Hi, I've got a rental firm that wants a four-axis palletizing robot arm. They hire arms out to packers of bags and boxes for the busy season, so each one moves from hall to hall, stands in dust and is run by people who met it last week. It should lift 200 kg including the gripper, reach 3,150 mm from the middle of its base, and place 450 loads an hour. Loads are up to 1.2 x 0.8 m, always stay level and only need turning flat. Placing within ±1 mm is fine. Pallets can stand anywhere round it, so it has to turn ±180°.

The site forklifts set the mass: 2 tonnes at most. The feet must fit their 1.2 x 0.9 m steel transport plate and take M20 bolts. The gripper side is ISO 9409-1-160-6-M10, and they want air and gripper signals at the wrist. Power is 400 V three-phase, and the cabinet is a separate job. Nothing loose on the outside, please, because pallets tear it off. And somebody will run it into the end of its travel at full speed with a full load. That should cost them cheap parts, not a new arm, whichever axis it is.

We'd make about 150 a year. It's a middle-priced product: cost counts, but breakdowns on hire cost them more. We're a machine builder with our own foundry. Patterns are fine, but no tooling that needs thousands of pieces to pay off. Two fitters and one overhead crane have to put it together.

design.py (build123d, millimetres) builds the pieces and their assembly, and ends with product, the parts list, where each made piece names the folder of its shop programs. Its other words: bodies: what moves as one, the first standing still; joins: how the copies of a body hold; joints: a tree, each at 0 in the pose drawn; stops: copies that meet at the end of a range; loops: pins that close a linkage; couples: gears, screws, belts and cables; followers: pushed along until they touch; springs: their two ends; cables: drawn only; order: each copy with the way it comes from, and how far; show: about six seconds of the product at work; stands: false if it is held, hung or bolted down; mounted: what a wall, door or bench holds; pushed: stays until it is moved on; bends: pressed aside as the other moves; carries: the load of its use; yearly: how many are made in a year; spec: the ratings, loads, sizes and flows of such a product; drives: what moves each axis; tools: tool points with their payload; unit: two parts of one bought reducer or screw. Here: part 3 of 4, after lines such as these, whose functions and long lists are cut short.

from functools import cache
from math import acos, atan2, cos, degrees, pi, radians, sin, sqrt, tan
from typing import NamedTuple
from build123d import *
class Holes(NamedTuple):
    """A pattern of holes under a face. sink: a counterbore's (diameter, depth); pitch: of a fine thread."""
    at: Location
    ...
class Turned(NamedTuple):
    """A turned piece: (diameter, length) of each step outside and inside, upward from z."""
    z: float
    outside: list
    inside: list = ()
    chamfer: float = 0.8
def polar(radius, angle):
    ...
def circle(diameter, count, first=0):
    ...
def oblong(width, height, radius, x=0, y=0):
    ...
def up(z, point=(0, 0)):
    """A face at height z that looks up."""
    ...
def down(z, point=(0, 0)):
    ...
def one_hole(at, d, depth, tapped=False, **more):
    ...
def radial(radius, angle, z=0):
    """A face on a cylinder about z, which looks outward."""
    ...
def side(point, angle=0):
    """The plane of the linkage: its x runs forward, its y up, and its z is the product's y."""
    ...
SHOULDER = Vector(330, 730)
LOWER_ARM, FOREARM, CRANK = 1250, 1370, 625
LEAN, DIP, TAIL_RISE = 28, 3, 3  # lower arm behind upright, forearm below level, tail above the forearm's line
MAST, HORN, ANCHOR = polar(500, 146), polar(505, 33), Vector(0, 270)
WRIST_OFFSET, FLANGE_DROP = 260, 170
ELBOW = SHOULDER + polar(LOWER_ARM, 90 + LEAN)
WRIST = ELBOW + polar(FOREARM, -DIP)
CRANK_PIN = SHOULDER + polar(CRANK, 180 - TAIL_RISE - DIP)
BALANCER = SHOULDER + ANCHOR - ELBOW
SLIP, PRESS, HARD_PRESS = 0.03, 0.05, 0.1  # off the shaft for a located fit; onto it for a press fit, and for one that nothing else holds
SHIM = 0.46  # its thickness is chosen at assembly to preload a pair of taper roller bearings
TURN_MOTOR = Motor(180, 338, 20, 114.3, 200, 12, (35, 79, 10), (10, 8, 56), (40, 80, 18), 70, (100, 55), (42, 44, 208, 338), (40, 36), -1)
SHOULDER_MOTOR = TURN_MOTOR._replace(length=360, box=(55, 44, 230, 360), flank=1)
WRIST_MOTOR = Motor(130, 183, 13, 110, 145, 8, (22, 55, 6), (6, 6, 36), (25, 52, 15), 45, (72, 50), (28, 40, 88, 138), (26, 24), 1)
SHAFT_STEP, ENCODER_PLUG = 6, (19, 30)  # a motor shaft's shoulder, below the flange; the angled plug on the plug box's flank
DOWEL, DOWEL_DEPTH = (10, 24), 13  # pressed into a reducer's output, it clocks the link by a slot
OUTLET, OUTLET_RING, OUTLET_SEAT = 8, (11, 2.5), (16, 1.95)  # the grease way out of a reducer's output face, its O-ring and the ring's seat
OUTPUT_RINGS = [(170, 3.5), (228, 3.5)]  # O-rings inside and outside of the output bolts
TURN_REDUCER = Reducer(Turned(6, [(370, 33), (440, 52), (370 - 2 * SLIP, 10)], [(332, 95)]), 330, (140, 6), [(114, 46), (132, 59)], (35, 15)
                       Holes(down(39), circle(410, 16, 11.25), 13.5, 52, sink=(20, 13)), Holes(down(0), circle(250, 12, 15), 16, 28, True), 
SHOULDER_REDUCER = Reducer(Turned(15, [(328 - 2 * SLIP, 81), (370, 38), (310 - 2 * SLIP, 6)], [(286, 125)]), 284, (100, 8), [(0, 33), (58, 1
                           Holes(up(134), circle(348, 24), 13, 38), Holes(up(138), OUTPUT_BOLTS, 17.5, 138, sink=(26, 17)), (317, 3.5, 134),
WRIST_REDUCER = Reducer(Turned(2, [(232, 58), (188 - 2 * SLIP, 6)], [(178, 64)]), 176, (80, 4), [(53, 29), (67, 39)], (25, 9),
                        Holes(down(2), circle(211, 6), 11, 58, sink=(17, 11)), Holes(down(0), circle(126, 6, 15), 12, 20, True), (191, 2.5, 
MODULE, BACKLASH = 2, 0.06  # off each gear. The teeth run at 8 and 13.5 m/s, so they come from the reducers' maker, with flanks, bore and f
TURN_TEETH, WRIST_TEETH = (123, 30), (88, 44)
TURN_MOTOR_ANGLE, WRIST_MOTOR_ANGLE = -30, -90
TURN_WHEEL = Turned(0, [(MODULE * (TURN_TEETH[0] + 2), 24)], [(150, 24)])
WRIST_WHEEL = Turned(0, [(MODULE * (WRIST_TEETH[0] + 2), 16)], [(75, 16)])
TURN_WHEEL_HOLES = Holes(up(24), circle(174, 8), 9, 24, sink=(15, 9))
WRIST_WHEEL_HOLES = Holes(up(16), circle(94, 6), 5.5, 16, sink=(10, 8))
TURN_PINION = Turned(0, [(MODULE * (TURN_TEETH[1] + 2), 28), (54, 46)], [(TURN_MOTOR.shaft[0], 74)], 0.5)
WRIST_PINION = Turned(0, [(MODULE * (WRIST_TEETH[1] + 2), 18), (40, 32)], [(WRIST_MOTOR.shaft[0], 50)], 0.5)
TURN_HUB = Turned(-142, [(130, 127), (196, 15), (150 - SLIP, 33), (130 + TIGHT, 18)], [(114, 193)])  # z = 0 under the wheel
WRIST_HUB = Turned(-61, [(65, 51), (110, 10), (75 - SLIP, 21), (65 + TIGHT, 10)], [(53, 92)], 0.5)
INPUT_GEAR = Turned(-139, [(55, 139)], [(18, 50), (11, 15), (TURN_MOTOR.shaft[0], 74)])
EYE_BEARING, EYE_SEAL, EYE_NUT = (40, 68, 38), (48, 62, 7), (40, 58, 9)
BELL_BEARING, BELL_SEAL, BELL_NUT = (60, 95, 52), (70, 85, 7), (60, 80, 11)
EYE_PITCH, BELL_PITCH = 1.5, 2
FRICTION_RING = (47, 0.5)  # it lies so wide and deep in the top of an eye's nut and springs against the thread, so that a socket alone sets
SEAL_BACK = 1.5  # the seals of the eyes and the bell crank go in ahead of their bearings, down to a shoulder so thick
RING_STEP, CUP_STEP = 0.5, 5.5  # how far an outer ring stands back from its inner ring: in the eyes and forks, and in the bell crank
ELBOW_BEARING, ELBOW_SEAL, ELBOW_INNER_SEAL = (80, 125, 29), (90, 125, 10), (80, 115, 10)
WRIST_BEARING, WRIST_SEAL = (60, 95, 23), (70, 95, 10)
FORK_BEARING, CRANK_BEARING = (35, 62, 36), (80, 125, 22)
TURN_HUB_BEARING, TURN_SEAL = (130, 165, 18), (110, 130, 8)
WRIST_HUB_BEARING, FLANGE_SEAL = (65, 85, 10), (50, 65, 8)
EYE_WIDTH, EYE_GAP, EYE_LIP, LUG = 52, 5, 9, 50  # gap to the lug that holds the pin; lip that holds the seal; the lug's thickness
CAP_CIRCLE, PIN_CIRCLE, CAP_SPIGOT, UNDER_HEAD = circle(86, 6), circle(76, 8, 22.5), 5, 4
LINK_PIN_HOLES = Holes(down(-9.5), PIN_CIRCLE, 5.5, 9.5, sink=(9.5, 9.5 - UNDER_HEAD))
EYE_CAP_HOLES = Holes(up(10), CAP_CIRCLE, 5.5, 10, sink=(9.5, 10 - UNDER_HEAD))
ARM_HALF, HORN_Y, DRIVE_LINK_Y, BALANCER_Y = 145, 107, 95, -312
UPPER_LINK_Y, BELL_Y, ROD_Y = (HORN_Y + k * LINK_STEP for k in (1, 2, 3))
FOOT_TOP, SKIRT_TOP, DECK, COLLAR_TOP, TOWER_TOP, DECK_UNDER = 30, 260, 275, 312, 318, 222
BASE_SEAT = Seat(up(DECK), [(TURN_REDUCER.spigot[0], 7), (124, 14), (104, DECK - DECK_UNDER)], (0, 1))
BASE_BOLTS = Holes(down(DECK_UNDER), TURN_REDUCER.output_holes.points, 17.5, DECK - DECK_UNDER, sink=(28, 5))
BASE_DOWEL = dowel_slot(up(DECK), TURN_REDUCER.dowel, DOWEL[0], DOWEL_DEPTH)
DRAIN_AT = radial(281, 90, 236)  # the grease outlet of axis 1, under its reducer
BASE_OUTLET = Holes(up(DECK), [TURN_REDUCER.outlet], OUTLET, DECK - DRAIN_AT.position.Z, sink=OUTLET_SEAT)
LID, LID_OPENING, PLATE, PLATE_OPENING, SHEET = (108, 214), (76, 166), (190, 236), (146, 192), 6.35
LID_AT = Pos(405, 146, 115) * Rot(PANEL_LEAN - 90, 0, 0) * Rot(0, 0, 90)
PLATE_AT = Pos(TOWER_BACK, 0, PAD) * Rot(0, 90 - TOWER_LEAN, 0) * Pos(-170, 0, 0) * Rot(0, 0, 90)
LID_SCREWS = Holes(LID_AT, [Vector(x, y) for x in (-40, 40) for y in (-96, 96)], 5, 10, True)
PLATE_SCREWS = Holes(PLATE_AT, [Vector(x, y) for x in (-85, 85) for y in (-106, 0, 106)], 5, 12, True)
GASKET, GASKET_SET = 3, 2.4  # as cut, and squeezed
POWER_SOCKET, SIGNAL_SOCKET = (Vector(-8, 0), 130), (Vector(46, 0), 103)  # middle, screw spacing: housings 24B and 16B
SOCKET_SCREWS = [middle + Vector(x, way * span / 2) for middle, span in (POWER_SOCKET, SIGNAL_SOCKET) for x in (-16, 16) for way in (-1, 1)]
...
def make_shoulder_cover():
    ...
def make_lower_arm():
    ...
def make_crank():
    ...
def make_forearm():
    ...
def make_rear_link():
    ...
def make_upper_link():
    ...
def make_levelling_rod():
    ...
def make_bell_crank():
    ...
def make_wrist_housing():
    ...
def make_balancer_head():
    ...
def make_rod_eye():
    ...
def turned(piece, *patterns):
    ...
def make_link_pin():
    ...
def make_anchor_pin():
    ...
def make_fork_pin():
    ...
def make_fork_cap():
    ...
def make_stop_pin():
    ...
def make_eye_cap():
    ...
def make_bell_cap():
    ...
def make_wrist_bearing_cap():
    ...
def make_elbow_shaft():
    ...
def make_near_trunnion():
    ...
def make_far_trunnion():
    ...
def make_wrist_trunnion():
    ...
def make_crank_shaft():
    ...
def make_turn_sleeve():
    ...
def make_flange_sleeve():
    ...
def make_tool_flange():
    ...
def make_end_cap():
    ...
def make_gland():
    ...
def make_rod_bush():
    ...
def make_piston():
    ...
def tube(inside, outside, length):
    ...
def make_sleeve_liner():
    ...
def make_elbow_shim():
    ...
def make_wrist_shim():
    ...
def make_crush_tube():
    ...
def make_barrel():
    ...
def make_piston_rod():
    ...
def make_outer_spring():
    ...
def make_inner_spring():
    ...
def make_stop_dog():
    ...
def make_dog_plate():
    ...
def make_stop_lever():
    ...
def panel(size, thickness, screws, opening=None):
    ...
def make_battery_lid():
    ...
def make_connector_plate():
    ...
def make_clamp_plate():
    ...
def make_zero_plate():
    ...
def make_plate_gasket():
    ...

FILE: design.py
def make_hatch():
    with BuildPart() as hatch:
        add(panel(HATCH, HATCH_SHEET, HATCH_SCREWS[0]))
        drill(HATCH_CLAMP_SCREWS)
    return hatch.part


def make_earth_cover():
    length, room, foot, rise = EARTH_COVER
    inner, outer = EARTH_COVER_BEND, EARTH_COVER_BEND + HATCH_SHEET
    outside = [(foot, 0, 0.4), (foot, HATCH_SHEET, 0.4), (room + HATCH_SHEET, HATCH_SHEET, inner), (room + HATCH_SHEET, rise + HATCH_SHEET, outer)]
    inside = [(-room, 0, outer), (-room, rise, inner), (room, rise, inner), (room, 0, outer)]
    with BuildPart() as cover:
        extrude(Plane.YZ * outline(corners(outside + [(-x, y, radius) for x, y, radius in outside[::-1]] + inside)), length / 2, both=True)
        drill(Holes(up(HATCH_SHEET), EARTH_COVER_SCREWS.points, 5.5, HATCH_SHEET))
    return cover.part


def make_battery_board():
    with BuildPart() as board:
        Box(*BOARD, align=STANDING)
        drill(Holes(up(BOARD[2]), BOARD_HOLES, 3.2, BOARD[2]), Holes(up(BOARD[2]), CELL_PEGS, 2.6, BOARD[2]))
    return board.part


# ---- Bought parts
@cache
def cap_screw(d, length):
    head, key = {3: (5.5, 2.5), 4: (7, 3), 5: (8.5, 4), 6: (10, 5), 8: (13, 6), 10: (16, 8), 12: (18, 10), 16: (24, 14), 20: (30, 17)}[d]
    with BuildPart() as screw:
        Cylinder(head / 2, d, align=STANDING)
        chamfer(screw.edges().sort_by(Axis.Z)[-1], d / 12)
        Cylinder(d / 2, length, align=HANGING)
        with BuildSketch(Plane.XY.offset(d)):
            RegularPolygon(key / 2, 6, major_radius=False)
        extrude(amount=-0.55 * d, mode=Mode.SUBTRACT)
    return screw.part


def dowel(size):
    return turned(Turned(0, [size], chamfer=1))


def grease_nipple():
    return hexagon(11, 3, (10, -5.5, 0, Mode.ADD), (5, 3, 7, Mode.ADD), (6.5, 7, 10.5, Mode.ADD))


def breather():
    return hexagon(17, 4, (12, -8, 0, Mode.ADD), (13, 4, 7, Mode.ADD))


def round_buffer(size):
    return turned(Turned(-BUFFER_STUD[1], [BUFFER_STUD, size]))


def set_screw(d, length):
    with BuildPart() as screw:
        Cylinder(d / 2, length, align=HANGING)
        with BuildSketch():
            RegularPolygon(d / 4, 6, major_radius=False)
        extrude(amount=-0.4 * d, mode=Mode.SUBTRACT)
    return screw.part


def inner_ring(size):
    """A bearing's inner ring with its rollers."""
    d, outside, width = size
    with BuildPart() as ring:
        add(tube(d, d + 0.36 * (outside - d), width))
        add(up(0.15 * width) * tube(d, d + 0.76 * (outside - d), 0.7 * width))
    return ring.part


def outer_ring(size, step=0):
    d, outside, width = size
    with BuildPart() as ring:
        add(up(step) * tube(d + 0.62 * (outside - d), outside, width - 2 * step))
        add(up(0.15 * width - 0.02) * tube(d, d + 0.76 * (outside - d) + 0.04, 0.7 * width + 0.04), mode=Mode.SUBTRACT)
    return ring.part


def lip_seal(size):
    r, outside, width = size[0] / 2, size[1] / 2, size[2]
    with BuildPart() as seal:
        revolve(half_section([(r + 1, 0), (outside, 0), (outside, width), (outside - 1.2, width), (outside - 1.2, 1.5), (r + 2.2, 1.5), (r + 1.6, width - 1), (r, width - 1.5), (r, width - 2.5)]))
    return seal.part


def lock_nut(size, ring=None):
    with BuildPart() as nut:
        add(tube(*size))
        chamfer(nut.edges().group_by(Axis.Z)[0].sort_by(SortBy.LENGTH)[-1], 3)
        with PolarLocations(size[1] / 2, 4):
            Box(5, 6, 30, mode=Mode.SUBTRACT)
        if ring:
            drill(one_hole(up(size[2]), *ring))
    return nut.part


def circlip():
    with BuildPart() as clip:
        add(tube(54, CLIP_GROOVE[0] - 0.1, 2))
        Box(40, 16, 6, align=(Align.MIN, Align.CENTER, Align.CENTER), mode=Mode.SUBTRACT)
    return clip.part


def o_ring(inside, cord):
    with BuildPart() as ring:
        Torus((inside + cord) / 2, cord / 2)
    return ring.part


def o_ring_groove(inside, cord):
    return tube(inside, inside + 2.7 * cord, 0.78 * cord)


def motor_o_ring(motor):
    return round(motor.pilot + 3), 2.5


def motor_frame(motor, start, end):
    """A length of the square frame, with its four notches and its share of the plug box."""
    notch = motor.frame - 2 * (motor.circle / sqrt(8) - motor.screw)
    out, width, low, high = motor.box
    with BuildPart() as frame:
        with BuildSketch(Plane.XY.offset(start)) as plan:
            Rectangle(motor.frame, motor.frame)
            with GridLocations(motor.frame, motor.frame, 2, 2):
                RectangleRounded(notch, notch, motor.screw - 1, mode=Mode.SUBTRACT)
            fillet([v for v in plan.vertices() if max(abs(v.X), abs(v.Y)) > motor.frame / 2 - 0.1], 5)
        extrude(amount=end - start)
        if min(high, end) > max(low, start):
            extrude(up(max(low, start)) * outline(oblong(2 * out, width, 5, motor.frame / 2)), min(high, end) - max(low, start))
    return frame.part


def plug_ends(motor):
    """Where the cables enter the keyed plugs: power with brake, and encoder."""
    out, width, low, _ = motor.box
    middle = (motor.frame + out) / 2
    return up(low - motor.plug[1], (middle, 0)), up(low + 4, (middle, motor.flank * (width / 2 + 7)))


def motor_stator(motor):
    d, outside, width = motor.bearing
    end = motor.length - motor.brake
    with BuildPart() as stator:
        extrude(outline(oblong(motor.frame, motor.frame, 14)), motor.flange)
        Cylinder((motor.pilot - SLIP) / 2, 4, align=HANGING)
        add(motor_frame(motor, motor.flange, end))
        add(down(0.78 * 2.5) * o_ring_groove(*motor_o_ring(motor)), mode=Mode.SUBTRACT)
        revolve(section_of(Turned(-4, [(d + 0.2, 10), (outside, width), (0.56 * motor.frame, end - 2 * width - 12), (outside, width), (d + 0.2, 6)], chamfer=0)), mode=Mode.SUBTRACT)
        drill(Holes(up(motor.flange), circle(motor.circle, 4, 45), motor.screw * 1.125, motor.flange))
        for end, (plug, length) in zip(plug_ends(motor), (motor.plug, ENCODER_PLUG)):
            with Locations(end):
                Cylinder(plug / 2, length, align=STANDING)
    return stator.part


def motor_key(motor):
    with BuildPart() as key:
        with BuildSketch(Plane.YZ.offset(keyway(motor)[1] - 0.3)):
            with Locations((0, 5 + motor.key[2] / 2 - motor.shaft[1])):
                SlotOverall(motor.key[2], motor.key[0], rotation=90)
        extrude(amount=-motor.key[1])
    return key.part


def motor_rotor(motor):
    (d, _, width), (shaft, out, thread) = motor.bearing, motor.shaft
    stack = motor.length - motor.brake - 2 * width - 32
    with BuildPart() as rotor:
        revolve(section_of(Turned(-out, [(shaft, out - SHAFT_STEP), (d, SHAFT_STEP + 6 + width), (d + 8, 10), (0.56 * motor.frame - 2, stack), (d + 8, 10), (d, width + motor.brake), (10, 30)], chamfer=0.5)))
        add(motor_key(motor), mode=Mode.SUBTRACT)
        drill(Holes(down(-out), [Vector(0, 0)], thread, 2.6 * thread))
    return rotor.part


def motor_brake(motor):
    with BuildPart() as brake:
        add(motor_frame(motor, motor.length - motor.brake, motor.length))
        Cylinder(motor.bearing[0] / 2 + 0.5, motor.length, align=STANDING, mode=Mode.SUBTRACT)
    return brake.part


def motor_encoder(motor):
    size, height = motor.encoder
    with BuildPart() as encoder:
        with Locations(up(motor.length)):
            Box(size, size, height, align=STANDING)
            Cylinder(5.5, 28, align=STANDING, mode=Mode.SUBTRACT)
        chamfer(encoder.edges().filter_by(Axis.Z).group_by(SortBy.LENGTH)[-1], 6)
    return encoder.part


def reducer_case(reducer):
    inside, cord, z = reducer.o_ring
    with BuildPart() as case:
        add(turned(reducer.case, reducer.case_holes))
        add(down(z) * o_ring_groove(inside, cord), mode=Mode.SUBTRACT)
    return case.part


def main_bearing(reducer):
    return tube(0.88 * reducer.output, reducer.case.inside[0][0], reducer.discs[1])


def main_bearing_levels(reducer):
    first, thickness = reducer.discs
    return first - thickness - 1, first + 2 * thickness + 2


def pillars(reducer, grow=0):
    """The three pillars that tie the output flange to the rear one, through the discs."""
    radius = reducer.output_holes.points[0].length
    with BuildSketch() as plan:
        for angle in (0, 120, 240):
            SlotArc(Edge.make_three_point_arc(*(polar(radius, angle + a) for a in (-28, 0, 28))), 0.11 * reducer.output + 2 * grow)
        with PolarLocations(0.95 * radius, 3, 60):
            Circle(0.07 * reducer.output + grow / 100)  # the eccentric cranks
    return plan.sketch


def reducer_output(reducer, rings=()):
    (first, thickness), (spigot, proud) = reducer.discs, reducer.spigot
    length = sum(step for _, step in reducer.hollow) - proud
    with BuildPart() as carrier:
        revolve(section_of(Turned(-proud, [(spigot - SLIP, proud), (reducer.output, length)], reducer.hollow)))
        add([up(z) * tube(0.88 * reducer.output + 0.06, 500, thickness) for z in main_bearing_levels(reducer)], mode=Mode.SUBTRACT)
        add(block((-250, 250), (-250, 250), (first - 1, first + 2 * thickness + 2)), mode=Mode.SUBTRACT)
        extrude(up(first - 1) * pillars(reducer), 2 * thickness + 3)
        drill(reducer.output_holes, one_hole(down(0, reducer.dowel), DOWEL[0], DOWEL_DEPTH))
        rim = radial(reducer.output / 2, degrees(atan2(reducer.outlet.Y, reducer.outlet.X)), first + OUTLET / 2)
        drill(one_hole(down(0, reducer.outlet), OUTLET, first + OUTLET), one_hole(rim, OUTLET - 1, reducer.output / 2 - reducer.outlet.length))
        for ring in rings:
            add(o_ring_groove(*ring), mode=Mode.SUBTRACT)
    return carrier.part


def cycloid_disc(reducer):
    with BuildPart() as disc:
        add(tube(reducer.hollow[-1][0] + 6, reducer.case.inside[0][0] - 1, reducer.discs[1]))
        extrude(pillars(reducer, 3), reducer.discs[1], mode=Mode.SUBTRACT)
    return disc.part


def centre_hub(hub, wheel_holes, thread):
    return turned(hub, Holes(up(0), wheel_holes.points, thread, hub.outside[1][1]))


def gear(blank, teeth, holes=None, motor=None):
    with BuildPart() as part:
        revolve(section_of(blank))
        extrude(tooth_gaps(teeth), blank.outside[0][1], (0, 0, 1), mode=Mode.SUBTRACT)
        if holes:
            drill(holes)
        if motor:
            width, reach = keyway(motor)
            Box(reach, width, 200, align=(Align.MIN, Align.CENTER, Align.CENTER), mode=Mode.SUBTRACT)
    return part.part


def input_gear():
    width, reach = keyway(SHOULDER_MOTOR)
    with BuildPart() as part:
        revolve(section_of(INPUT_GEAR))
        Box(reach, width, INPUT_GEAR.inside[-1][1], align=(Align.MIN, Align.CENTER, Align.MAX), mode=Mode.SUBTRACT)
    return part.part


def buffer(size, bolts, seat):
    with BuildPart() as pad:
        Box(*size, align=STANDING)
        fillet(pad.edges().filter_by_position(Axis.Z, 1, 99), 4)
        drill(Holes(up(size[2]), bolts.points, 1.1 * bolts.d, size[2], sink=(1.4 * bolts.d + 2.5, size[2] - seat)))
    return pad.part


def grommet(hole, wall, lines):
    """A split grommet that grips cables (diameter, x, y) in a wall, which stands on z = 0."""
    with BuildPart() as rubber:
        revolve(section_of(Turned(-GROMMET_LIP, [(hole + 6, GROMMET_LIP), (hole + 1, wall), (hole + 6, GROMMET_LIP)], chamfer=2)))
        drill(*(Holes(up(wall + GROMMET_LIP), [Vector(x, y)], d, wall + 2 * GROMMET_LIP) for d, x, y in lines))
    return rubber.part


def slit_block(size, level, lines):
    """A rubber block for lines (diameter, y, up from level). Each hole is slit open, so that its line goes in with the plug on."""
    with BuildPart() as rubber:
        Box(*size, align=STANDING)
        with BuildSketch(Plane.YZ):
            for d, y, rise in lines:
                with Locations(Pos(y, level + rise) * Rot(0, 0, degrees(atan2(rise, y)) if y else -90)):
                    Circle(d / 2)
                    Rectangle(size[2], SLIT, align=(Align.MIN, Align.CENTER))
        extrude(amount=size[0], both=True, mode=Mode.SUBTRACT)
    return rubber.part


def saddle():
    with BuildPart() as clamp:
        Box(*SADDLE, align=STANDING)
        Box(SADDLE[0], *SADDLE_GAP, align=STANDING, mode=Mode.SUBTRACT)
        drill(SADDLE_THREADS)
    return clamp.part


def clamp_insert():
    """A lip on each end lies against the saddle's roof and takes the pull of the lines."""
    with BuildPart() as insert:
        add(slit_block((SADDLE[0] + 2 * INSERT_LIP, SADDLE_GAP[0], SADDLE[2]), SADDLE_LINE, SADDLE_LINES))
        with Locations((0, 0, SADDLE_GAP[1] + SQUEEZE)):
            Box(*SADDLE, align=STANDING, mode=Mode.SUBTRACT)
    return insert.part


def wrist_clamp():
    """The first two lines end in it, in their couplers."""
    with BuildPart() as clamp:
        add(slit_block(WRIST_CLAMP, WRIST_CLAMP_LINE, [(COUPLERS[k][0] - 0.3 if k < len(COUPLERS) else d, y, rise) for k, (d, rise, y) in enumerate(WRIST_LINES)]))
        drill(Holes(up(WRIST_CLAMP[2]), WRIST_CLAMP_BOLTS.points, 6.6, WRIST_CLAMP[2]))
    return clamp.part


def clamp_post(length):
    return hexagon(13, length, (8, -POST_STUD, 0, Mode.ADD), (8, length - 18, length, Mode.SUBTRACT))


def deck_post():
    return hexagon(13, DECK_POST, (8, -POST_STUD, 0, Mode.ADD), (8, DECK_POST, DECK_POST + DECK_STUD, Mode.ADD))


def socket(span):
    """A bulkhead housing with its insert, on the plate's face."""
    with BuildPart() as housing:
        extrude(outline(oblong(43, span + 10, 4)), 4)
        extrude(up(-24) * outline(oblong(34, span - 19, 3)), 24)
        extrude(outline(oblong(38, span - 12, 4)), 28)
        extrude(up(14) * outline(oblong(30, span - 22, 2)), 14, mode=Mode.SUBTRACT)
        with GridLocations(32, span, 2, 2):
            Hole(2.25)
    return housing.part


def hexagon(flats, height, *round_steps):
    """A hexagon on z = 0 with round ends or bores: (diameter, from z, to z, mode)."""
    with BuildPart() as part:
        with BuildSketch():
            RegularPolygon(flats / 2, 6, major_radius=False)
        extrude(amount=height)
        for d, start, end, mode in round_steps:
            with Locations(up(start)):
                Cylinder(d / 2, end - start, align=STANDING, mode=mode)
    return part.part


# ---- Where the links and the joints' pieces stand
ARM_AT, FOREARM_AT, BELL_AT = side(SHOULDER, 90 + LEAN), side(ELBOW, -DIP), side(ELBOW) * up(BELL_Y)
CRANK_AT, REAR_LINK_AT = side(SHOULDER, 180 - TAIL_RISE - DIP), side(CRANK_PIN, 90 + LEAN) * up(DRIVE_LINK_Y)
ROD_AT, UPPER_LINK_AT = side(SHOULDER + MAST, 90 + LEAN) * up(ROD_Y), side(ELBOW + HORN, -DIP) * up(UPPER_LINK_Y)
WRIST_AT = Pos(-WRIST.X, 0, WRIST.Y)
HEAD_AT, ROD_EYE_AT = (side(pin, degrees(atan2(BALANCER.Y, BALANCER.X))) * up(BALANCER_Y) for pin in (ELBOW, SHOULDER + ANCHOR))
BALANCER_AT = HEAD_AT * Rot(0, 90, 0)
END_CAP_AT, PISTON_PLACE = BALANCER_AT * up(BARREL_FROM + BARREL_LENGTH), BALANCER_AT * up(PISTON_AT)
GLAND_AT, PLATE_FACE, BOARD_AT = END_CAP_AT * GLAND_BOLTS.at, PLATE_AT * up(GASKET_SET + SHEET), LID_AT * down(-BOARD_DROP)
CLAMPS = [PLATE_FACE * Pos(0, CLAMP_RISE) * Rot(0, 0, 90) * down(-SHEET - CLAMP_POSTS[0]), TABLE_POSTS.at * up(CLAMP_POSTS[1]), BASE_POSTS.at * up(DECK_POST - BASE_POSTS.sink[1])]
HARNESS_GROMMETS = [*CLAMPS[:2], CLAMPS[2] * down(SHEET)]  # the third plate hangs face down, and its grommet stands as the turntable's does
HATCHES, EARTH_GROMMETS = [FOREARM_AT * place for place in HATCH_PLACES], [ARM_AT * spot for spot in spots(ARM_WIRE_HOLES)]
# cable clamps in the order: turntable, lower arm, three in the forearm
SADDLE_MOUNTS = [(CLAMPS[1], TABLE_CLAMP_SCREWS), (ARM_AT, ARM_CLAMP_SCREWS), *((hatch, HATCH_CLAMP_SCREWS) for hatch in HATCHES)]
SADDLES = [place * holes.at * down(-holes.depth) for place, holes in SADDLE_MOUNTS]
ARM_GROMMET_AT, WRIST_CLAMP_AT = ARM_AT * Plane.YZ.offset(ARM_CROTCH - ARM_WALL).location * Pos(CROTCH_HOLE[1], 0), WRIST_AT * WRIST_CLAMP_BOLTS.at
COUPLER_PLACES = [WRIST_CLAMP_AT * Pos(WRIST_CLAMP[0] / 2, y, WRIST_CLAMP_LINE + rise) * Rot(0, -90, 0) for _, rise, y in WRIST_LINES[:2]]
# earth points in the order: three on the connector plate, base, two each on turntable, lower arm and forearm, wrist
EARTHS = [*(PLATE_FACE * down(-SHEET, stud) for stud in EARTH_STUDS), *heads(BASE_EARTH), *heads(TABLE_EARTH),
          *(place * spot for place, holes in ((ARM_AT, ARM_EARTH), (FOREARM_AT, FOREARM_EARTH), (WRIST_AT, WRIST_EARTH)) for spot in heads(holes))]
TURN_SLEEVE_AT = up(DECK - BASE_SEAT.steps[1][1])
# pivots in the order: horn, bell crank front, bell crank rear, mast, balancer head, rod eye
EYES = [UPPER_LINK_AT * UPPER_LINK_EYES[1][0].at, UPPER_LINK_AT * UPPER_LINK_EYES[0][0].at, ROD_AT * ROD_EYES[1][0].at, ROD_AT * ROD_EYES[0][0].at, HEAD_AT * HEAD_EYE[0].at, ROD_EYE_AT * ROD_EYE[0].at]
LINK_PINS = [place * down(0) for place in (WRIST_AT * HORN_PIN[0].at, BELL_AT * BELL_FRONT[0].at, BELL_AT * BELL_REAR[0].at)]
FORK_PINS, FORK_EYES = [CRANK_AT * CRANK_PIN_SEAT.at, FOREARM_AT * TAIL_PIN_SEAT.at], [REAR_LINK_AT * Pos(x, 0, 0) for x in (0, LOWER_ARM)]
TRUNNIONS, EARS = [ARM_AT * seat.at for seat in TINE_SEATS], [WRIST_AT * seat.at * up(SHIM) for seat in EAR_SEATS]
ELBOW_BORES, NOSE_BORES, BELL_BORE = [FOREARM_AT * seat.at for seat in ELBOW_SEATS], [FOREARM_AT * seat.at for seat in NOSE_SEATS], BELL_AT * BELL_SEAT.at
TURN_OUTPUT, TURN_MOTOR_AT, TURN_WHEEL_AT = up(DECK), TURN_MOTOR_SEAT.at, up(462) * Rot(0, 0, TURN_MOTOR_ANGLE)
TURN_ROTOR_AT = TURN_MOTOR_AT * Rot(0, 0, 180 / TURN_TEETH[1])
SHOULDER_OUTPUTS = [ARM_AT * ARM_PILOT.at, CRANK_AT * CRANK_SEAT.at]
SHOULDER_CASES = [side(SHOULDER) * down(-ARM_HALF), side(SHOULDER) * up(ARM_HALF)]
COVERS = [case * SHOULDER_REDUCER.case_holes.at for case in SHOULDER_CASES]
SHOULDER_MOTORS = [cover * up(COVER_HEIGHT) * Rot(0, 0, turn) for cover, turn in zip(COVERS, (90, -90))]
WRIST_OUTPUT, WRIST_MOTOR_AT = WRIST_AT * up(FLANGE_HEIGHT - FLANGE_DROP, AXIS_4), WRIST_AT * WRIST_MOTOR_SEAT.at
WRIST_ROTOR_AT, WRIST_WHEEL_AT = WRIST_MOTOR_AT * Rot(0, 0, 180 / WRIST_TEETH[1]), WRIST_AT * up(-53, AXIS_4) * Rot(0, 0, WRIST_MOTOR_ANGLE)
FLANGE_AT = WRIST_AT * up(-FLANGE_DROP, AXIS_4)
FLANGE_SLEEVE_AT = FLANGE_AT * up(TOOL_FLANGE.inside[0][1])

OUTPUT_DOWELS = [place * slot.at * up(DOWEL_DEPTH - DOWEL[1]) for place, slot in ((Location(), BASE_DOWEL), (ARM_AT, ARM_DOWEL), (CRANK_AT, CRANK_DOWEL), (FLANGE_AT, FLANGE_DOWEL))]
OUTLETS = [place * spots(hole)[0] for place, hole in ((Location(), BASE_OUTLET), (ARM_AT, ARM_OUTLET), (CRANK_AT, CRANK_OUTLET), (FLANGE_AT, FLANGE_OUTLET))]
# grease plugs in the order: three in each cover, two in the turntable, two in the wrist, and the outlets of axes 2 to 4
GREASE_PLUGS = [place * spot for place, holes in (*((cover, COVER_GREASE) for cover in COVERS), (Location(), TABLE_GREASE), (WRIST_AT, WRIST_GREASE), (WRIST_AT, PINION_GREASE),
                                                  (ARM_AT, ARM_DRAIN[0]), (CRANK_AT, CRANK_DRAIN[0]), (FLANGE_AT, FLANGE_DRAIN[0])) for spot in spots(holes)]
NIPPLES = [place * heads(way[0])[0] for place, ways in ((FOREARM_AT, ELBOW_GREASE), (WRIST_AT, EAR_GREASE), (END_CAP_AT, [BUSH_GREASE])) for way in ways]
TURN_PINION_END, WRIST_PINION_END = (rotor * up(-SHAFT_STEP - pinion.inside[0][1]) for rotor, pinion in ((TURN_ROTOR_AT, TURN_PINION), (WRIST_ROTOR_AT, WRIST_PINION)))


def motor_bearings(motor, places):
    ring = tube(motor.bearing[0] + 0.04, *motor.bearing[1:])
    return [place * up(z) * ring for place in places for z in (6, motor.length - motor.brake - 6 - motor.bearing[2])]


def main_bearings(reducer, places):
    ring = main_bearing(reducer)
    return [place * up(z) * ring for place in places for z in main_bearing_levels(reducer)]


def discs(reducer, places):
    disc, (first, thickness) = cycloid_disc(reducer), reducer.discs
    return [place * up(z) * disc for place in places for z in (first, first + thickness + 1)]


def each(places, piece, offset=Location()):
    return [place * offset * piece for place in places]


def screws(places, holes, d, length, lift=0):
    return [place * head * up(lift) * cap_screw(d, length) for place in places for head in heads(holes)]


def in_groove(shape):
    """The middle of the groove round a turned piece."""
    k = next(k for k in range(len(shape.outside)) if is_groove(shape.outside, k))
    return up(shape.z + sum(length for _, length in shape.outside[:k]) + shape.outside[k][1] / 2)


def case_rings(reducer, places):
    inside, cord, z = reducer.o_ring
    return each(places, o_ring(inside, cord), up(z - 0.39 * cord))


if __name__ == "__main__":
    assembly = Compound(children=[
        Location() * make_base(),  # Base-1
        TURN_SLEEVE_AT * make_turn_sleeve(),  # Turn sleeve-1
        TURN_SLEEVE_AT * in_groove(TURN_SLEEVE) * o_ring(*TURN_SLEEVE_RING),  # Turn sleeve O-ring-1
        up(DECK_UNDER) * turned(DECK_GROMMET),  # Deck grommet-1
        up(DECK_UNDER + DECK_GROMMET.outside[1][1]) * make_sleeve_liner(),  # Sleeve liner-1
        DRAIN_AT * up(-8) * set_screw(18, 10),  # Drain plug-1
        *each(OUTLETS, o_ring(*OUTLET_RING), up(-OUTLET_SEAT[1] / 2)),  # Outlet O-ring
        *each(OUTPUT_DOWELS, dowel(DOWEL)),  # Output dowel
        STOP_AT * make_stop_lever(),  # Stop lever-1
        STOP_AT * make_stop_pin(),  # Stop pin-1
        PLATE_AT * up((GASKET_SET - GASKET) / 2) * make_plate_gasket(),  # Plate gasket-1
        PLATE_AT * up(GASKET_SET) * make_connector_plate(),  # Connector plate-1
        *screws([Location()], PLATE_SCREWS, 5, 16, GASKET_SET + SHEET),  # Plate screw
        PLATE_FACE * Pos(POWER_SOCKET[0]) * socket(POWER_SOCKET[1]),  # Power socket-1
        PLATE_FACE * Pos(SIGNAL_SOCKET[0]) * socket(SIGNAL_SOCKET[1]),  # Signal socket-1
        *[PLATE_FACE * up(4, point) * cap_screw(4, 10) for point in SOCKET_SCREWS],  # Socket screw
        PLATE_FACE * Pos(AIR_INLET) * hexagon(24, 7, (20, -24, 0, Mode.ADD), (10, -24, 7, Mode.SUBTRACT)),  # Air union-1
        PLATE_FACE * down(-SHEET, AIR_INLET) * hexagon(24, 6, (20, 0, 6, Mode.SUBTRACT)),  # Air union nut-1
        *each(EARTHS, tube(6.4, 11, TOOTHED_WASHER)),  # Earth washer
        *each(EARTHS, tube(6.4, 14, LUG_THICKNESS), up(TOOTHED_WASHER)),  # Earth lug
        *each(EARTHS, cap_screw(6, 12), up(TOOTHED_WASHER + LUG_THICKNESS)),  # Earth screw
        *each(CLAMPS, make_clamp_plate()),  # Clamp plate
        *each(HARNESS_GROMMETS, grommet(CLAMP_BORE, SHEET, HARNESS)),  # Harness grommet
        *[CLAMPS[0] * up(-CLAMP_POSTS[0], at) * clamp_post(CLAMP_POSTS[0]) for at in CLAMP_SCREWS.points],  # Long clamp post
        *[CLAMPS[1] * up(-CLAMP_POSTS[1], at) * clamp_post(CLAMP_POSTS[1]) for at in CLAMP_SCREWS.points],  # Short clamp post
        *screws(CLAMPS[:2], CLAMP_SCREWS, 8, 20),  # Clamp plate screw
        *each(heads(BASE_POSTS), deck_post()),  # Deck clamp post
        *each([CLAMPS[2] * spot for spot in heads(CLAMP_SCREWS)], hexagon(13, 6.8, (12, 6.8, 9.2, Mode.ADD), (8, 0, 9.2, Mode.SUBTRACT))),  # Deck clamp nut
        LID_AT * make_battery_lid(),  # Battery lid-1
        *screws([Location()], LID_SCREWS, 5, 12, SHEET),  # Lid screw
        *each([LID_AT * down(0, point) for point in BOARD_HOLES], hexagon(5.5, BOARD_DROP, (3, -4, 0, Mode.ADD), (3, 3, BOARD_DROP, Mode.SUBTRACT))),  # Standoff
        BOARD_AT * make_battery_board(),  # Battery board-1
        *[BOARD_AT * up(BOARD[2], point) * cap_screw(3, 6) for point in BOARD_HOLES],  # Board screw

        TURN_OUTPUT * reducer_output(TURN_REDUCER),  # Turn reducer output-1
        TURN_OUTPUT * reducer_case(TURN_REDUCER),  # Turn reducer case-1
        *main_bearings(TURN_REDUCER, [TURN_OUTPUT]),  # Turn main bearing
        *discs(TURN_REDUCER, [TURN_OUTPUT]),  # Turn cycloid disc
        TURN_WHEEL_AT * centre_hub(TURN_HUB, TURN_WHEEL_HOLES, 8),  # Turn reducer input-1
        *case_rings(TURN_REDUCER, [TURN_OUTPUT]),  # Turn case O-ring
        *screws([Location()], BASE_BOLTS, 16, 70),  # Base bolt
        *screws([TURN_OUTPUT], TURN_REDUCER.case_holes, 12, 60),  # Turntable bolt
        TURN_WHEEL_AT * gear(TURN_WHEEL, TURN_TEETH[0], TURN_WHEEL_HOLES),  # Turn wheel-1
        *screws([TURN_WHEEL_AT], TURN_WHEEL_HOLES, 8, 30),  # Turn wheel screw
        up(GEAR_ROOF + 2) * inner_ring(TURN_HUB_BEARING),  # Turn hub bearing inner-1
        up(GEAR_ROOF + 2) * outer_ring(TURN_HUB_BEARING),  # Turn hub bearing outer-1
        on_shoulder(TURN_SEAL_SEAT) * down(TURN_SEAL[2]) * lip_seal(TURN_SEAL),  # Turn seal-1
        Location() * make_turntable(),  # Turntable-1
        DOG_AT * make_stop_dog(),  # Stop dog-1
        DOG_AT * DOG_THREAD.at * make_dog_plate(),  # Dog plate-1
        *screws([DOG_AT * DOG_THREAD.at], DOG_PLATE_HOLE, 20, 55),  # Dog screw
        *each(spots(DOG_DOWEL_SEATS, -DOG_DOWEL[1] / 2), dowel(DOG_DOWEL)),  # Dog dowel
        *each(CRUSH_PLACES, make_crush_tube()),  # Crush tube
        *screws(CRUSH_PLACES, CRUSH_HOLES[1], 5, 12),  # Crush tube screw
        TABLE_BUFFER.at * round_buffer(ROUND_BUFFER),  # Round buffer-1
        *each([ARM_AT * hole.at for hole in ARM_BUFFERS], round_buffer(ARM_BUFFER)),  # Arm buffer
        *each([MAST_SEAT.at, ANCHOR_SEAT.at], make_anchor_pin()),  # Anchor pin
        *[hole.at * down(-hole.depth) * cap_screw(12, 40) for hole in PIN_DRAWS],  # Anchor pin screw
        TURN_MOTOR_AT * motor_stator(TURN_MOTOR),  # Turn motor stator-1
        TURN_ROTOR_AT * motor_rotor(TURN_MOTOR),  # Turn motor rotor-1
        TURN_MOTOR_AT * motor_brake(TURN_MOTOR),  # Turn motor brake-1
        TURN_MOTOR_AT * motor_encoder(TURN_MOTOR),  # Turn motor encoder-1
        *motor_bearings(TURN_MOTOR, [TURN_MOTOR_AT]),  # Turn motor bearing
        TURN_PINION_END * gear(TURN_PINION, TURN_TEETH[1], motor=TURN_MOTOR),  # Turn pinion-1
        TURN_PINION_END * down(0) * tube(10.5, 44, 4),  # Turn pinion washer-1
        TURN_PINION_END * down(-4) * cap_screw(10, 25),  # Turn pinion screw-1

        *each(SHOULDER_OUTPUTS, reducer_output(SHOULDER_REDUCER, OUTPUT_RINGS)),  # Shoulder reducer output
        *each(SHOULDER_OUTPUTS, o_ring(*OUTPUT_RINGS[0]), up(0.39 * OUTPUT_RINGS[0][1])),  # Inner output O-ring
        *each(SHOULDER_OUTPUTS, o_ring(*OUTPUT_RINGS[1]), up(0.39 * OUTPUT_RINGS[1][1])),  # Outer output O-ring
        *each(SHOULDER_CASES, reducer_case(SHOULDER_REDUCER)),  # Shoulder reducer case
        *main_bearings(SHOULDER_REDUCER, SHOULDER_CASES),  # Shoulder main bearing
        *discs(SHOULDER_REDUCER, SHOULDER_OUTPUTS),  # Shoulder cycloid disc
        *each(SHOULDER_MOTORS, input_gear(), up(-SHAFT_STEP)),  # Shoulder input gear
        *each(SHOULDER_MOTORS, cap_screw(10, 35), down(-SHAFT_STEP - 89)),  # Input gear screw
        *case_rings(SHOULDER_REDUCER, SHOULDER_CASES),  # Shoulder case O-ring
        *screws(SHOULDER_OUTPUTS, SHOULDER_REDUCER.output_holes, 16, 150),  # Output bolt
        *each(COVERS, make_shoulder_cover()),  # Shoulder cover
        *screws(COVERS, COVER_HOLES, 12, 80),  # Cover bolt
        *each(SHOULDER_MOTORS, motor_stator(SHOULDER_MOTOR)),  # Shoulder motor stator
        *each(SHOULDER_MOTORS, motor_rotor(SHOULDER_MOTOR)),  # Shoulder motor rotor
        *each(SHOULDER_MOTORS, motor_brake(SHOULDER_MOTOR)),  # Shoulder motor brake
        *each(SHOULDER_MOTORS, motor_encoder(SHOULDER_MOTOR)),  # Shoulder motor encoder
        *motor_bearings(SHOULDER_MOTOR, SHOULDER_MOTORS),  # Shoulder motor bearing
        *each([*SHOULDER_MOTORS, TURN_ROTOR_AT], motor_key(TURN_MOTOR)),  # Motor key
        *each([*SHOULDER_MOTORS, TURN_MOTOR_AT], o_ring(*motor_o_ring(TURN_MOTOR)), up(1)),  # Motor O-ring
        *screws([*SHOULDER_MOTORS, TURN_MOTOR_AT], TURN_MOTOR_BOLTS._replace(at=up(TURN_MOTOR.flange)), 12, 35),  # Motor bolt

        ARM_AT * make_lower_arm(),  # Lower arm-1
        ARM_AT * BACK_BUFFER_BOLTS.at * buffer(BACK_BUFFER, BACK_BUFFER_BOLTS, 40),  # Back buffer-1
        *screws([ARM_AT], BACK_BUFFER_BOLTS, 12, 60, 40),  # Back buffer screw
        ARM_AT * FRONT_BUFFER_BOLTS.at * buffer(FRONT_BUFFER, FRONT_BUFFER_BOLTS, UNDER_HEAD),  # Front buffer-1
        *screws([ARM_AT], FRONT_BUFFER_BOLTS, 5, 16, UNDER_HEAD),  # Front buffer screw
        ARM_GROMMET_AT * grommet(CROTCH_HOLE[0], ARM_WALL, WRIST_LINES),  # Arm grommet-1
        *each(EARTH_GROMMETS, turned(EARTH_GROMMET)),  # Earth grommet
        ARM_AT * ARM_EARTH.at * make_earth_cover(),  # Earth cover-1
        *screws([ARM_AT], EARTH_COVER_SCREWS, 5, 12, HATCH_SHEET),  # Earth cover screw
        CRANK_AT * make_crank(),  # Crank-1
        CRANK_AT * CRANK_BUFFER_AT * buffer(CRANK_BUFFER, CRANK_BUFFER_BOLTS, 14),  # Crank buffer-1
        *screws([CRANK_AT], CRANK_BUFFER_BOLTS, 10, 30, 14),  # Crank buffer screw
        CRANK_AT * down(CRANK_FACE) * make_crank_shaft(),  # Crank shaft-1
        ARM_AT * down(RELIEF_Y) * inner_ring(CRANK_BEARING),  # Crank bearing inner-1
        ARM_AT * down(RELIEF_Y) * outer_ring(CRANK_BEARING),  # Crank bearing outer-1
        REAR_LINK_AT * make_rear_link(),  # Rear link-1
        *each(FORK_EYES, inner_ring(FORK_BEARING), up(-FORK_BEARING[2] / 2)),  # Fork bearing inner
        *each(FORK_EYES, outer_ring(FORK_BEARING, RING_STEP), up(-FORK_BEARING[2] / 2)),  # Fork bearing outer
        *each(FORK_EYES, circlip(), up(CLIP_LEVEL + 0.05)),  # Circlip
        *each(FORK_PINS, make_fork_cap()),  # Fork cap
        *screws(FORK_PINS, FORK_DRAW, 12, 110),  # Fork cap screw
        *each(FORK_PINS, make_fork_pin()),  # Fork pin
        *screws(FORK_PINS, FORK_PIN_HOLES, 5, 16),  # Fork pin screw

        FOREARM_AT * make_forearm(),  # Forearm-1
        *each(HATCHES, make_hatch()),  # Hatch
        *screws(HATCHES, HATCH_SCREWS[0]._replace(at=up(HATCH_SHEET)), 5, 12),  # Hatch screw
        *each(ELBOW_BORES, inner_ring(ELBOW_BEARING), down(-ELBOW_SEAL[2])),  # Elbow bearing inner
        *each(ELBOW_BORES, outer_ring(ELBOW_BEARING), down(-ELBOW_SEAL[2])),  # Elbow bearing outer
        ELBOW_BORES[1] * up(-ELBOW_SEAL[2]) * make_elbow_shim(),  # Elbow shim-1
        *each(ELBOW_BORES, lip_seal(ELBOW_SEAL), up(0.5 - ELBOW_SEAL[2])),  # Elbow seal
        *each(ELBOW_BORES, lip_seal(ELBOW_INNER_SEAL), up(-INNER_SEAL_DEPTH)),  # Elbow inner seal
        TRUNNIONS[0] * make_elbow_shaft(),  # Elbow shaft-1
        TRUNNIONS[0] * up(SHAFT_FLANGE) * make_near_trunnion(),  # Near trunnion-1
        TRUNNIONS[1] * make_far_trunnion(),  # Far trunnion-1
        *screws(TRUNNIONS[:1], TRUNNION_HOLES, 10, 40, SHAFT_FLANGE),  # Elbow shaft screw
        *screws(TRUNNIONS[1:], TRUNNION_HOLES, 10, 30),  # Trunnion screw
        *screws(TRUNNIONS[1:], ELBOW_DRAW, 20, 80),  # Elbow bolt
        *each(NIPPLES, grease_nipple()),  # Grease nipple
        *each(SADDLES, saddle()),  # Cable clamp
        *each(SADDLES, clamp_insert()),  # Clamp insert
        *[screw for place, holes in SADDLE_MOUNTS for screw in screws([place], holes, 5, 16)],  # Clamp screw
        BELL_AT * make_bell_crank(),  # Bell crank-1
        BELL_BORE * down(CUP_STEP - BELL_SPIGOT) * inner_ring(BELL_BEARING),  # Bell bearing inner-1
        BELL_BORE * down(CUP_STEP - BELL_SPIGOT) * outer_ring(BELL_BEARING, CUP_STEP),  # Bell bearing outer-1
        BELL_AT * on_shoulder(BELL_SEAT) * lip_seal(BELL_SEAL),  # Bell seal-1
        BELL_BORE * up(CUP_STEP - BELL_SPIGOT) * lock_nut(BELL_NUT),  # Bell lock nut-1
        BELL_BORE * make_bell_cap(),  # Bell cap-1
        *screws([BELL_BORE], BELL_CAP_HOLES, 5, 16),  # Bell cap screw
        ROD_AT * make_levelling_rod(),  # Levelling rod-1
        UPPER_LINK_AT * make_upper_link(),  # Upper link-1
        *each(LINK_PINS, make_link_pin()),  # Link pin
        *screws(LINK_PINS, LINK_PIN_HOLES, 5, 16),  # Link pin screw

        *each(EYES, inner_ring(EYE_BEARING), down(-CAP_SPIGOT)),  # Eye bearing inner
        *each(EYES, outer_ring(EYE_BEARING, RING_STEP), down(-CAP_SPIGOT)),  # Eye bearing outer
        *each(EYES, lip_seal(EYE_SEAL), up(SEAL_BACK - EYE_WIDTH)),  # Eye seal
        *each(EYES, lock_nut(EYE_NUT, FRICTION_RING), up(-CAP_SPIGOT)),  # Eye lock nut
        *each(EYES, make_eye_cap()),  # Eye cap
        *screws(EYES, EYE_CAP_HOLES, 5, 16),  # Eye cap screw

        WRIST_AT * make_wrist_housing(),  # Wrist housing-1
        *each(NOSE_BORES, inner_ring(WRIST_BEARING), down(-WRIST_SEAL[2])),  # Wrist bearing inner
        *each(NOSE_BORES, outer_ring(WRIST_BEARING), down(-WRIST_SEAL[2])),  # Wrist bearing outer
        *each(NOSE_BORES, make_wrist_bearing_cap(), up(-NOSE_SEATS[0].steps[0][1])),  # Wrist bearing cap
        *each(EARS, make_wrist_shim(), up(-SHIM)),  # Wrist shim
        *each(NOSE_BORES, lip_seal(WRIST_SEAL), up(0.5 - WRIST_SEAL[2])),  # Wrist seal
        *each(EARS, make_wrist_trunnion()),  # Wrist trunnion
        *screws(EARS, WRIST_TRUNNION_HOLES, 6, 16),  # Wrist trunnion screw
        WRIST_OUTPUT * reducer_output(WRIST_REDUCER),  # Wrist reducer output-1
        WRIST_OUTPUT * reducer_case(WRIST_REDUCER),  # Wrist reducer case-1
        *main_bearings(WRIST_REDUCER, [WRIST_OUTPUT]),  # Wrist main bearing
        *discs(WRIST_REDUCER, [WRIST_OUTPUT]),  # Wrist cycloid disc
        WRIST_WHEEL_AT * centre_hub(WRIST_HUB, WRIST_WHEEL_HOLES, 5),  # Wrist reducer input-1
        *case_rings(WRIST_REDUCER, [WRIST_OUTPUT]),  # Wrist case O-ring
        *screws([WRIST_OUTPUT], WRIST_REDUCER.case_holes, 10, 65),  # Wrist case bolt
        WRIST_WHEEL_AT * gear(WRIST_WHEEL, WRIST_TEETH[0], WRIST_WHEEL_HOLES),  # Wrist wheel-1
        *screws([WRIST_WHEEL_AT], WRIST_WHEEL_HOLES, 5, 16),  # Wrist wheel screw
        WRIST_WHEEL_AT * up(WRIST_HUB.outside[2][1]) * inner_ring(WRIST_HUB_BEARING),  # Wrist hub bearing inner-1
        WRIST_WHEEL_AT * up(WRIST_HUB.outside[2][1]) * outer_ring(WRIST_HUB_BEARING),  # Wrist hub bearing outer-1
        WRIST_AT * on_shoulder(FLANGE_SEAL_SEAT) * down(FLANGE_SEAL[2]) * lip_seal(FLANGE_SEAL),  # Flange seal-1
        WRIST_AT * ZERO_PLATE_AT * make_zero_plate(),  # Zero plate-1
        *each([WRIST_AT * spot for spot in spots(ZERO_DOWEL_SEATS, -ZERO_DOWEL_SEATS.depth)], dowel(ZERO_DOWEL)),  # Zero plate dowel
        *screws([WRIST_AT], ZERO_PLATE_SCREWS, 6, 25, ZERO_PLATE[2]),  # Zero plate screw
        FLANGE_AT * make_tool_flange(),  # Tool flange-1
        FLANGE_SLEEVE_AT * make_flange_sleeve(),  # Flange sleeve-1
        FLANGE_SLEEVE_AT * in_groove(FLANGE_SLEEVE) * o_ring(*FLANGE_SLEEVE_RING),  # Flange sleeve O-ring-1
        WRIST_CLAMP_AT * wrist_clamp(),  # Wrist cable clamp-1
        *screws([WRIST_AT], WRIST_CLAMP_BOLTS, 6, 45, WRIST_CLAMP[2]),  # Wrist clamp screw
        COUPLER_PLACES[0] * tube(WRIST_LINES[0][0], *COUPLERS[0]),  # Air coupler-1
        COUPLER_PLACES[1] * tube(WRIST_LINES[1][0], *COUPLERS[1]),  # Tool socket-1
        *screws([FLANGE_AT], FLANGE_HOLES, 12, 30),  # Flange bolt
        WRIST_MOTOR_AT * motor_stator(WRIST_MOTOR),  # Wrist motor stator-1
        WRIST_ROTOR_AT * motor_rotor(WRIST_MOTOR),  # Wrist motor rotor-1
        WRIST_MOTOR_AT * motor_brake(WRIST_MOTOR),  # Wrist motor brake-1
        WRIST_MOTOR_AT * motor_encoder(WRIST_MOTOR),  # Wrist motor encoder-1
        *motor_bearings(WRIST_MOTOR, [WRIST_MOTOR_AT]),  # Wrist motor bearing
        WRIST_ROTOR_AT * motor_key(WRIST_MOTOR),  # Wrist motor key-1
        WRIST_MOTOR_AT * up(1) * o_ring(*motor_o_ring(WRIST_MOTOR)),  # Wrist motor O-ring-1
        *screws([WRIST_AT], WRIST_MOTOR_BOLTS, 8, 25, WRIST_MOTOR.flange),  # Wrist motor bolt
        WRIST_PINION_END * gear(WRIST_PINION, WRIST_TEETH[1], motor=WRIST_MOTOR),  # Wrist pinion-1
        WRIST_PINION_END * down(0) * tube(6.4, 30, 3),  # Wrist pinion washer-1
        WRIST_PINION_END * down(-3) * cap_screw(6, 16),  # Wrist pinion screw-1
        *each(GREASE_PLUGS, set_screw(10, 8)),  # Grease plug

        HEAD_AT * make_balancer_head(),  # Balancer head-1
        *screws([HEAD_AT], HEAD_HOLES, 8, 20),  # Head screw
        BALANCER_AT * up(BARREL_FROM) * make_barrel(),  # Barrel-1
        END_CAP_AT * make_end_cap(),  # End cap-1
        *screws([END_CAP_AT], END_CAP_HOLES, 8, 30),  # End cap screw
        *each([GLAND_AT * down(z) for z in (-BUSH_PITCH, 0)], make_rod_bush()),  # Rod bush
        *each([HEAD_AT * heads(HEAD_BREATHER)[0], END_CAP_AT * spots(END_CAP_DRAIN[0])[0]], breather()),  # Breather
        GLAND_AT * make_gland(),  # Gland-1
        GLAND_AT * lip_seal(WIPER),  # Wiper-1
        *screws([GLAND_AT], EYE_CAP_HOLES, 5, 16),  # Gland screw
        PISTON_PLACE * make_piston(),  # Piston-1
        PISTON_PLACE * in_groove(PISTON) * up(-GUIDE_STRIP[2] / 2) * tube(*GUIDE_STRIP),  # Guide strip-1
        PISTON_PLACE * down(PISTON.inside[0][1]) * cap_screw(20, 45),  # Piston bolt-1
        PISTON_PLACE * up(ROD_SEAT) * make_piston_rod(),  # Piston rod-1
        BALANCER_AT * up(SPRING_ENDS[0][0]) * make_outer_spring(),  # Outer spring-1
        BALANCER_AT * up(SPRING_ENDS[1][0]) * make_inner_spring(),  # Inner spring-1
        ROD_EYE_AT * make_rod_eye(),  # Rod eye-1
        ROD_EYE_AT * CROSS_PIN_HOLE.at * down(-5) * turned(Turned(0, [(CROSS_PIN, 70)])),  # Cross pin-1
        ROD_EYE_AT * PIN_LOCK.at * set_screw(10, 16),  # Cross pin set screw-1
    ])


# ---- The product
def copies(name, count=1, group=0):
    """The names of one group of a piece's copies, where each group has count of them."""
    return [f"{name}-{group * count + k + 1}" for k in range(count)]


def one(*names, k=0):
    return [f"{name}-{k + 1}" for name in names]


def point(place, x=0, y=0, z=0):
    return [round(v, 3) for v in (place * Pos(x, y, z)).position]


def heading(place, x=0, y=0, z=1):
    return [round(v, 6) for v in ((place * Pos(x, y, z)).position - place.position).normalized()]


def put(names, way=None, travel=60):
    return {"put": names} | ({"from": list(way), "travel": travel} if way else {})


def in_turn(names, way, travel=60, k=0):
    return [put([name], way, travel) for name in one(*names, k=k)]


def hinge(name, on, moves, at, axis=(0, -1, 0), **more):
    return {"name": name, "type": "hinge", "on": on, "moves": moves, "at": point(at), "axis": list(axis), **more}


def made(material, finish, *names):
    return {name: {"folder": name.lower().replace(" ", "_"), "material": material, "finish": finish} for name in names}


def unit(name, finish, grams):
    return {piece: {"bought": name, "finish": finish, "material": "steel", "grams": weight} for piece, weight in grams.items()}


def bearing(piece, name, grams):
    return unit(name, "steel", {f"{piece} bearing inner": round(0.6 * grams), f"{piece} bearing outer": round(0.4 * grams)})


def bought(name, material, grams, finish=None, **more):
    return {"bought": name, "material": material, "finish": finish or material, "grams": grams, **more}


def thread(male, d, pitch, start, end, x=0, y=0):
    return {"male": male, "d": d, "pitch": pitch, "from": [x, y, start], "to": [x, y, end]}


def tapped(holes, pitch):
    return [{"male": False, "d": holes.d, "pitch": pitch, "from": point(spot), "to": point(spot, z=-holes.depth)} for spot in spots(holes)]


def motor_parts(axis, k=0):
    return one(*(f"{axis} motor {part}" for part in ("stator", "brake", "encoder")), k=k) + copies(f"{axis} motor bearing", 2, k)


def case_parts(axis, k=0):
    return one(f"{axis} reducer case", k=k) + copies(f"{axis} main bearing", 2, k)


def output_parts(axis, k=0):
    return one(f"{axis} reducer output", k=k) + copies(f"{axis} cycloid disc", 2, k)


def in_eye(*pivots):
    return [name for k in pivots for name in one("Eye bearing outer", "Eye seal", "Eye cap", k=k) + copies("Eye cap screw", 6, k)]


def on_pin(*pivots):
    return [name for k in pivots for name in one("Eye bearing inner", "Eye lock nut", k=k) + (one("Link pin", k=k) + copies("Link pin screw", 8, k)) * (k < 3)]


def earthed(*points):
    return [name for k in points for name in one("Earth washer", "Earth lug", "Earth screw", k=k)]


def fit_earths(*points):
    return [put(earthed(*points)[k::3], heading(EARTHS[points[0]]), 30) for k in range(3)]


def saddled(*clamps):
    return [name for k in clamps for name in one("Cable clamp", "Clamp insert", k=k) + copies("Clamp screw", 2, k)]


def fit_saddle(k, way=None, travel=90):
    """The insert goes round the lines and into its saddle, which two screws then draw down."""
    return [{"group": f"cable clamp {k + 1}", "steps": [put(one("Cable clamp", k=k)), put(one("Clamp insert", k=k), heading(SADDLES[k], z=-1), 90)]},
            put([f"@cable clamp {k + 1}"], way or heading(SADDLES[k]), travel), put(copies("Clamp screw", 2, k), heading(SADDLES[k], z=-1))]


def fit_hatch(k):
    return [{"group": f"hatch {k + 1}", "steps": [put(one("Hatch", k=k)), *fit_saddle(k + 2)]}, put([f"@hatch {k + 1}"], FAR, 100), put(copies("Hatch screw", 4, k), FAR)]


def fit_bearing(name, way, k=0, travel=70):
    return put(one(f"{name} bearing inner", f"{name} bearing outer", k=k), way, travel)


def fit_eye(k):
    return [put(one("Eye seal", k=k), heading(EYES[k])), fit_bearing("Eye", heading(EYES[k]), k)]


def fit_pin(k):
    way = heading(LINK_PINS[k], z=-1)
    return [put(one("Link pin", k=k), way, 125), put(copies("Link pin screw", 8, k), way, 25)]


def close_eye(k):
    return [*in_turn(["Eye lock nut", "Eye cap"], heading(EYES[k]), 20, k), put(copies("Eye cap screw", 6, k), heading(EYES[k]), 24)]


def fit_shoulder_drive(k):
    way, back = heading(COVERS[k]), heading(COVERS[k], z=-1)
    return [{"group": f"reducer {k + 2}", "steps": [put(output_parts("Shoulder", k) + case_parts("Shoulder", k)), put(one("Output dowel", k=k + 1), back)]},
            put(one("Inner output O-ring", "Outer output O-ring", k=k), way, 180), put([f"@reducer {k + 2}"], way, 180), put(copies("Output bolt", 12, k), way, 180),
            *in_turn(["Shoulder case O-ring", "Shoulder cover"], way, 60, k), put(copies("Cover bolt", 24, k) + copies("Grease plug", 3, k), way, 110),
            {"group": f"motor {k + 2}", "steps": [put(motor_parts("Shoulder", k) + one("Shoulder motor rotor", k=k)), put(one("Motor key", k=k), heading(SHOULDER_MOTORS[k], 1, 0, 0)),
                                                  *in_turn(["Motor O-ring", "Shoulder input gear", "Input gear screw"], back, 120, k)]},
            put([f"@motor {k + 2}"], way, 180), put(copies("Motor bolt", 4, k), way, 420)]


ORANGE, BLACK, BLACKENED = "#e8823a paint", "#1c1c1e paint", "blackened steel"
UP, DOWN, NEAR, FAR = (0, 0, 1), (0, 0, -1), (0, -1, 0), (0, 1, 0)
ROD_WAY, HEAD_WAY, OUTWARD, INWARD = heading(BALANCER_AT), heading(BALANCER_AT, z=-1), heading(PLATE_AT), heading(PLATE_AT, z=-1)
TURN_RATIO, SHOULDER_RATIO, WRIST_RATIO = 35.61, 154.8, 36.75
LEAN_RANGE, DIP_RANGE = (44, -100), (-14, 120)
STROKE = (polar(LOWER_ARM, 90 + LEAN_RANGE[1]) - ANCHOR).length - BALANCER.length

# The iron is grade 500-7, stress-relieved; the aluminium is aged to T6; the 42CrMo4 bar comes quenched and tempered; the springs are of 60Si2Mn and are pressed solid once before assembly
# The black socket screws are of class 12.9 and go in with thread locker, the earth screws dry, plugs and nipples with sealant.
pieces = {
    **made("ductile iron", ORANGE, "Turntable", "Lower arm", "Crank", "Rear link", "Forearm", "Bell crank", "Balancer head", "Rod eye"),
    **made("aluminium A356", ORANGE, "Wrist housing"),
    **made("ductile iron", BLACK, "Base", "Upper link", "Levelling rod", "Shoulder cover"),
    **made("alloy steel 42CrMo4", BLACKENED, "Link pin", "Anchor pin", "Fork pin", "Fork cap", "Stop lever", "Stop pin", "Dog plate", "Elbow shaft", "Near trunnion", "Far trunnion", "Wrist trunnion", "Crank shaft"),
    **made("steel C45", BLACKENED, "Eye cap", "Bell cap", "Wrist bearing cap", "Tool flange", "Gland", "Piston", "Stop dog", "Zero plate"), **made("hardened shaft steel", "chrome", "Piston rod"),
    **made("structural steel S355", BLACKENED, "Turn sleeve", "Flange sleeve"),
    **made("spring steel", BLACK, "Outer spring", "Inner spring"),
    **made("stainless steel 304", "steel", "Elbow shim", "Wrist shim"), **made("PA6", "black plastic", "Sleeve liner"),
    **made("steel C45", ORANGE, "End cap"), **made("structural steel S355", BLACK, "Barrel"),
    **made("mild steel S235", BLACK, "Connector plate", "Battery lid", "Clamp plate", "Crush tube"), **made("mild steel S235", ORANGE, "Hatch", "Earth cover"),
    **made("phosphor bronze", "bronze", "Rod bush"), **made("rubber NBR", "black rubber", "Plate gasket"), **made("FR4", "green plastic", "Battery board"),
    **unit("AC servo motor 180 frame 400 V 4.4 kW 28 N m, with shaft seal, 24 V brake, thermal protector and 17-bit absolute encoder", BLACK,
           {"Turn motor stator": 16000, "Turn motor rotor": 8000, "Turn motor brake": 5000, "Turn motor encoder": 500, "Turn motor bearing": 370}),
    **unit("AC servo motor 180 frame 400 V 5.5 kW 35 N m, with shaft seal, 24 V brake, thermal protector and 17-bit absolute encoder", BLACK,
           {"Shoulder motor stator": 20000, "Shoulder motor rotor": 9500, "Shoulder motor brake": 5000, "Shoulder motor encoder": 500, "Shoulder motor bearing": 370}),
    **unit("AC servo motor 130 frame 400 V 1.8 kW 11.5 N m, with shaft seal, 24 V brake, thermal protector and 17-bit absolute encoder", BLACK,
           {"Wrist motor stator": 6000, "Wrist motor rotor": 2600, "Wrist motor brake": 1900, "Wrist motor encoder": 300, "Wrist motor bearing": 130}),
    **unit("hollow cycloidal reducer size 320C, 3130 N m, 35.61:1, with output seal", BLACK,
           {"Turn reducer case": 27000, "Turn reducer output": 31000, "Turn main bearing": 2000, "Turn cycloid disc": 7000, "Turn reducer input": 7500}),
    **unit("cycloidal reducer size 450E, 4410 N m, 154.8:1, with output seal", BLACK,
           {"Shoulder reducer case": 21000, "Shoulder reducer output": 28000, "Shoulder main bearing": 2000, "Shoulder cycloid disc": 6500, "Shoulder input gear": 1900}),
    **unit("hollow cycloidal reducer 232 across, 700 N m, 36.75:1, with output seal", BLACK,
           {"Wrist reducer case": 7500, "Wrist reducer output": 7500, "Wrist main bearing": 400, "Wrist cycloid disc": 1100, "Wrist reducer input": 1400}),
    **{name: bought(f"{kind} of the hollow reducer, spur, module {MODULE}, {teeth} teeth, case-hardened and ground to ISO 1328 class 6", "steel", grams) for name, kind, teeth, grams in (
        ("Turn wheel", "centre gear", TURN_TEETH[0], 5400), ("Turn pinion", "input gear", TURN_TEETH[1], 860), ("Wrist wheel", "centre gear", WRIST_TEETH[0], 2440), ("Wrist pinion", "input gear", WRIST_TEETH[1], 1010))},
    **bearing("Eye", "sealed double-row cylindrical roller bearing NNF 5008 40x68x38", 560),
    **bearing("Bell", "matched pair of taper roller bearings 32012 X/DB with spacers, 60x95x52, 41 over the cups", 1330),
    **bearing("Elbow", "taper roller bearing 32016 X 80x125x29", 1270), **bearing("Wrist", "taper roller bearing 32012 X 60x95x23", 600),
    **bearing("Fork", "sealed double-row cylindrical roller bearing NNF 5007 35x62x36", 450), **bearing("Crank", "ball bearing 6016-2RS/C4 80x125x22", 850),
    **bearing("Turn hub", "ball bearing 61826 130x165x18", 930), **bearing("Wrist hub", "ball bearing 61813 65x85x10", 130),
    **{name: bought("radial shaft seal {}x{}x{} NBR".format(*size), "rubber NBR", size[1] // 3, "black rubber") for name, size in (
        ("Eye seal", EYE_SEAL), ("Bell seal", BELL_SEAL), ("Elbow seal", ELBOW_SEAL), ("Elbow inner seal", ELBOW_INNER_SEAL),
        ("Wrist seal", WRIST_SEAL), ("Turn seal", TURN_SEAL), ("Flange seal", FLANGE_SEAL))},
    **{name: {"bought": "ORING {}x{}".format(*size)} for name, size in (
        ("Turn case O-ring", TURN_REDUCER.o_ring), ("Shoulder case O-ring", SHOULDER_REDUCER.o_ring), ("Wrist case O-ring", WRIST_REDUCER.o_ring),
        ("Motor O-ring", motor_o_ring(TURN_MOTOR)), ("Wrist motor O-ring", motor_o_ring(WRIST_MOTOR)), ("Turn sleeve O-ring", TURN_SLEEVE_RING),
        ("Flange sleeve O-ring", FLANGE_SLEEVE_RING), ("Outlet O-ring", OUTLET_RING), ("Inner output O-ring", OUTPUT_RINGS[0]), ("Outer output O-ring", OUTPUT_RINGS[1]))},
    "Wiper": bought("rod wiper seal 38x46x7 NBR", "rubber NBR", 5, "black rubber"),
    "Guide strip": bought("piston guide strip 15x2.5, PTFE with bronze", "PTFE", 65, "brown plastic", flexible=True),
    "Eye lock nut": bought("prevailing-torque bearing lock nut FU08 M40x1.5, with spring friction ring", "steel", 85, threads=[thread(False, EYE_NUT[0], EYE_PITCH, 0, EYE_NUT[2])]),
    "Bell lock nut": bought("self-locking bearing nut KMK 12 M60x2", "steel", 170, threads=[thread(False, BELL_NUT[0], BELL_PITCH, 0, BELL_NUT[2])]),
    "Circlip": bought("internal circlip DIN 472 62x2", "spring steel", 11, BLACKENED, flexible=True),
    "Motor key": bought("parallel key DIN 6885 A 10x8x56", "steel", 34), "Wrist motor key": bought("parallel key DIN 6885 A 6x6x36", "steel", 10),
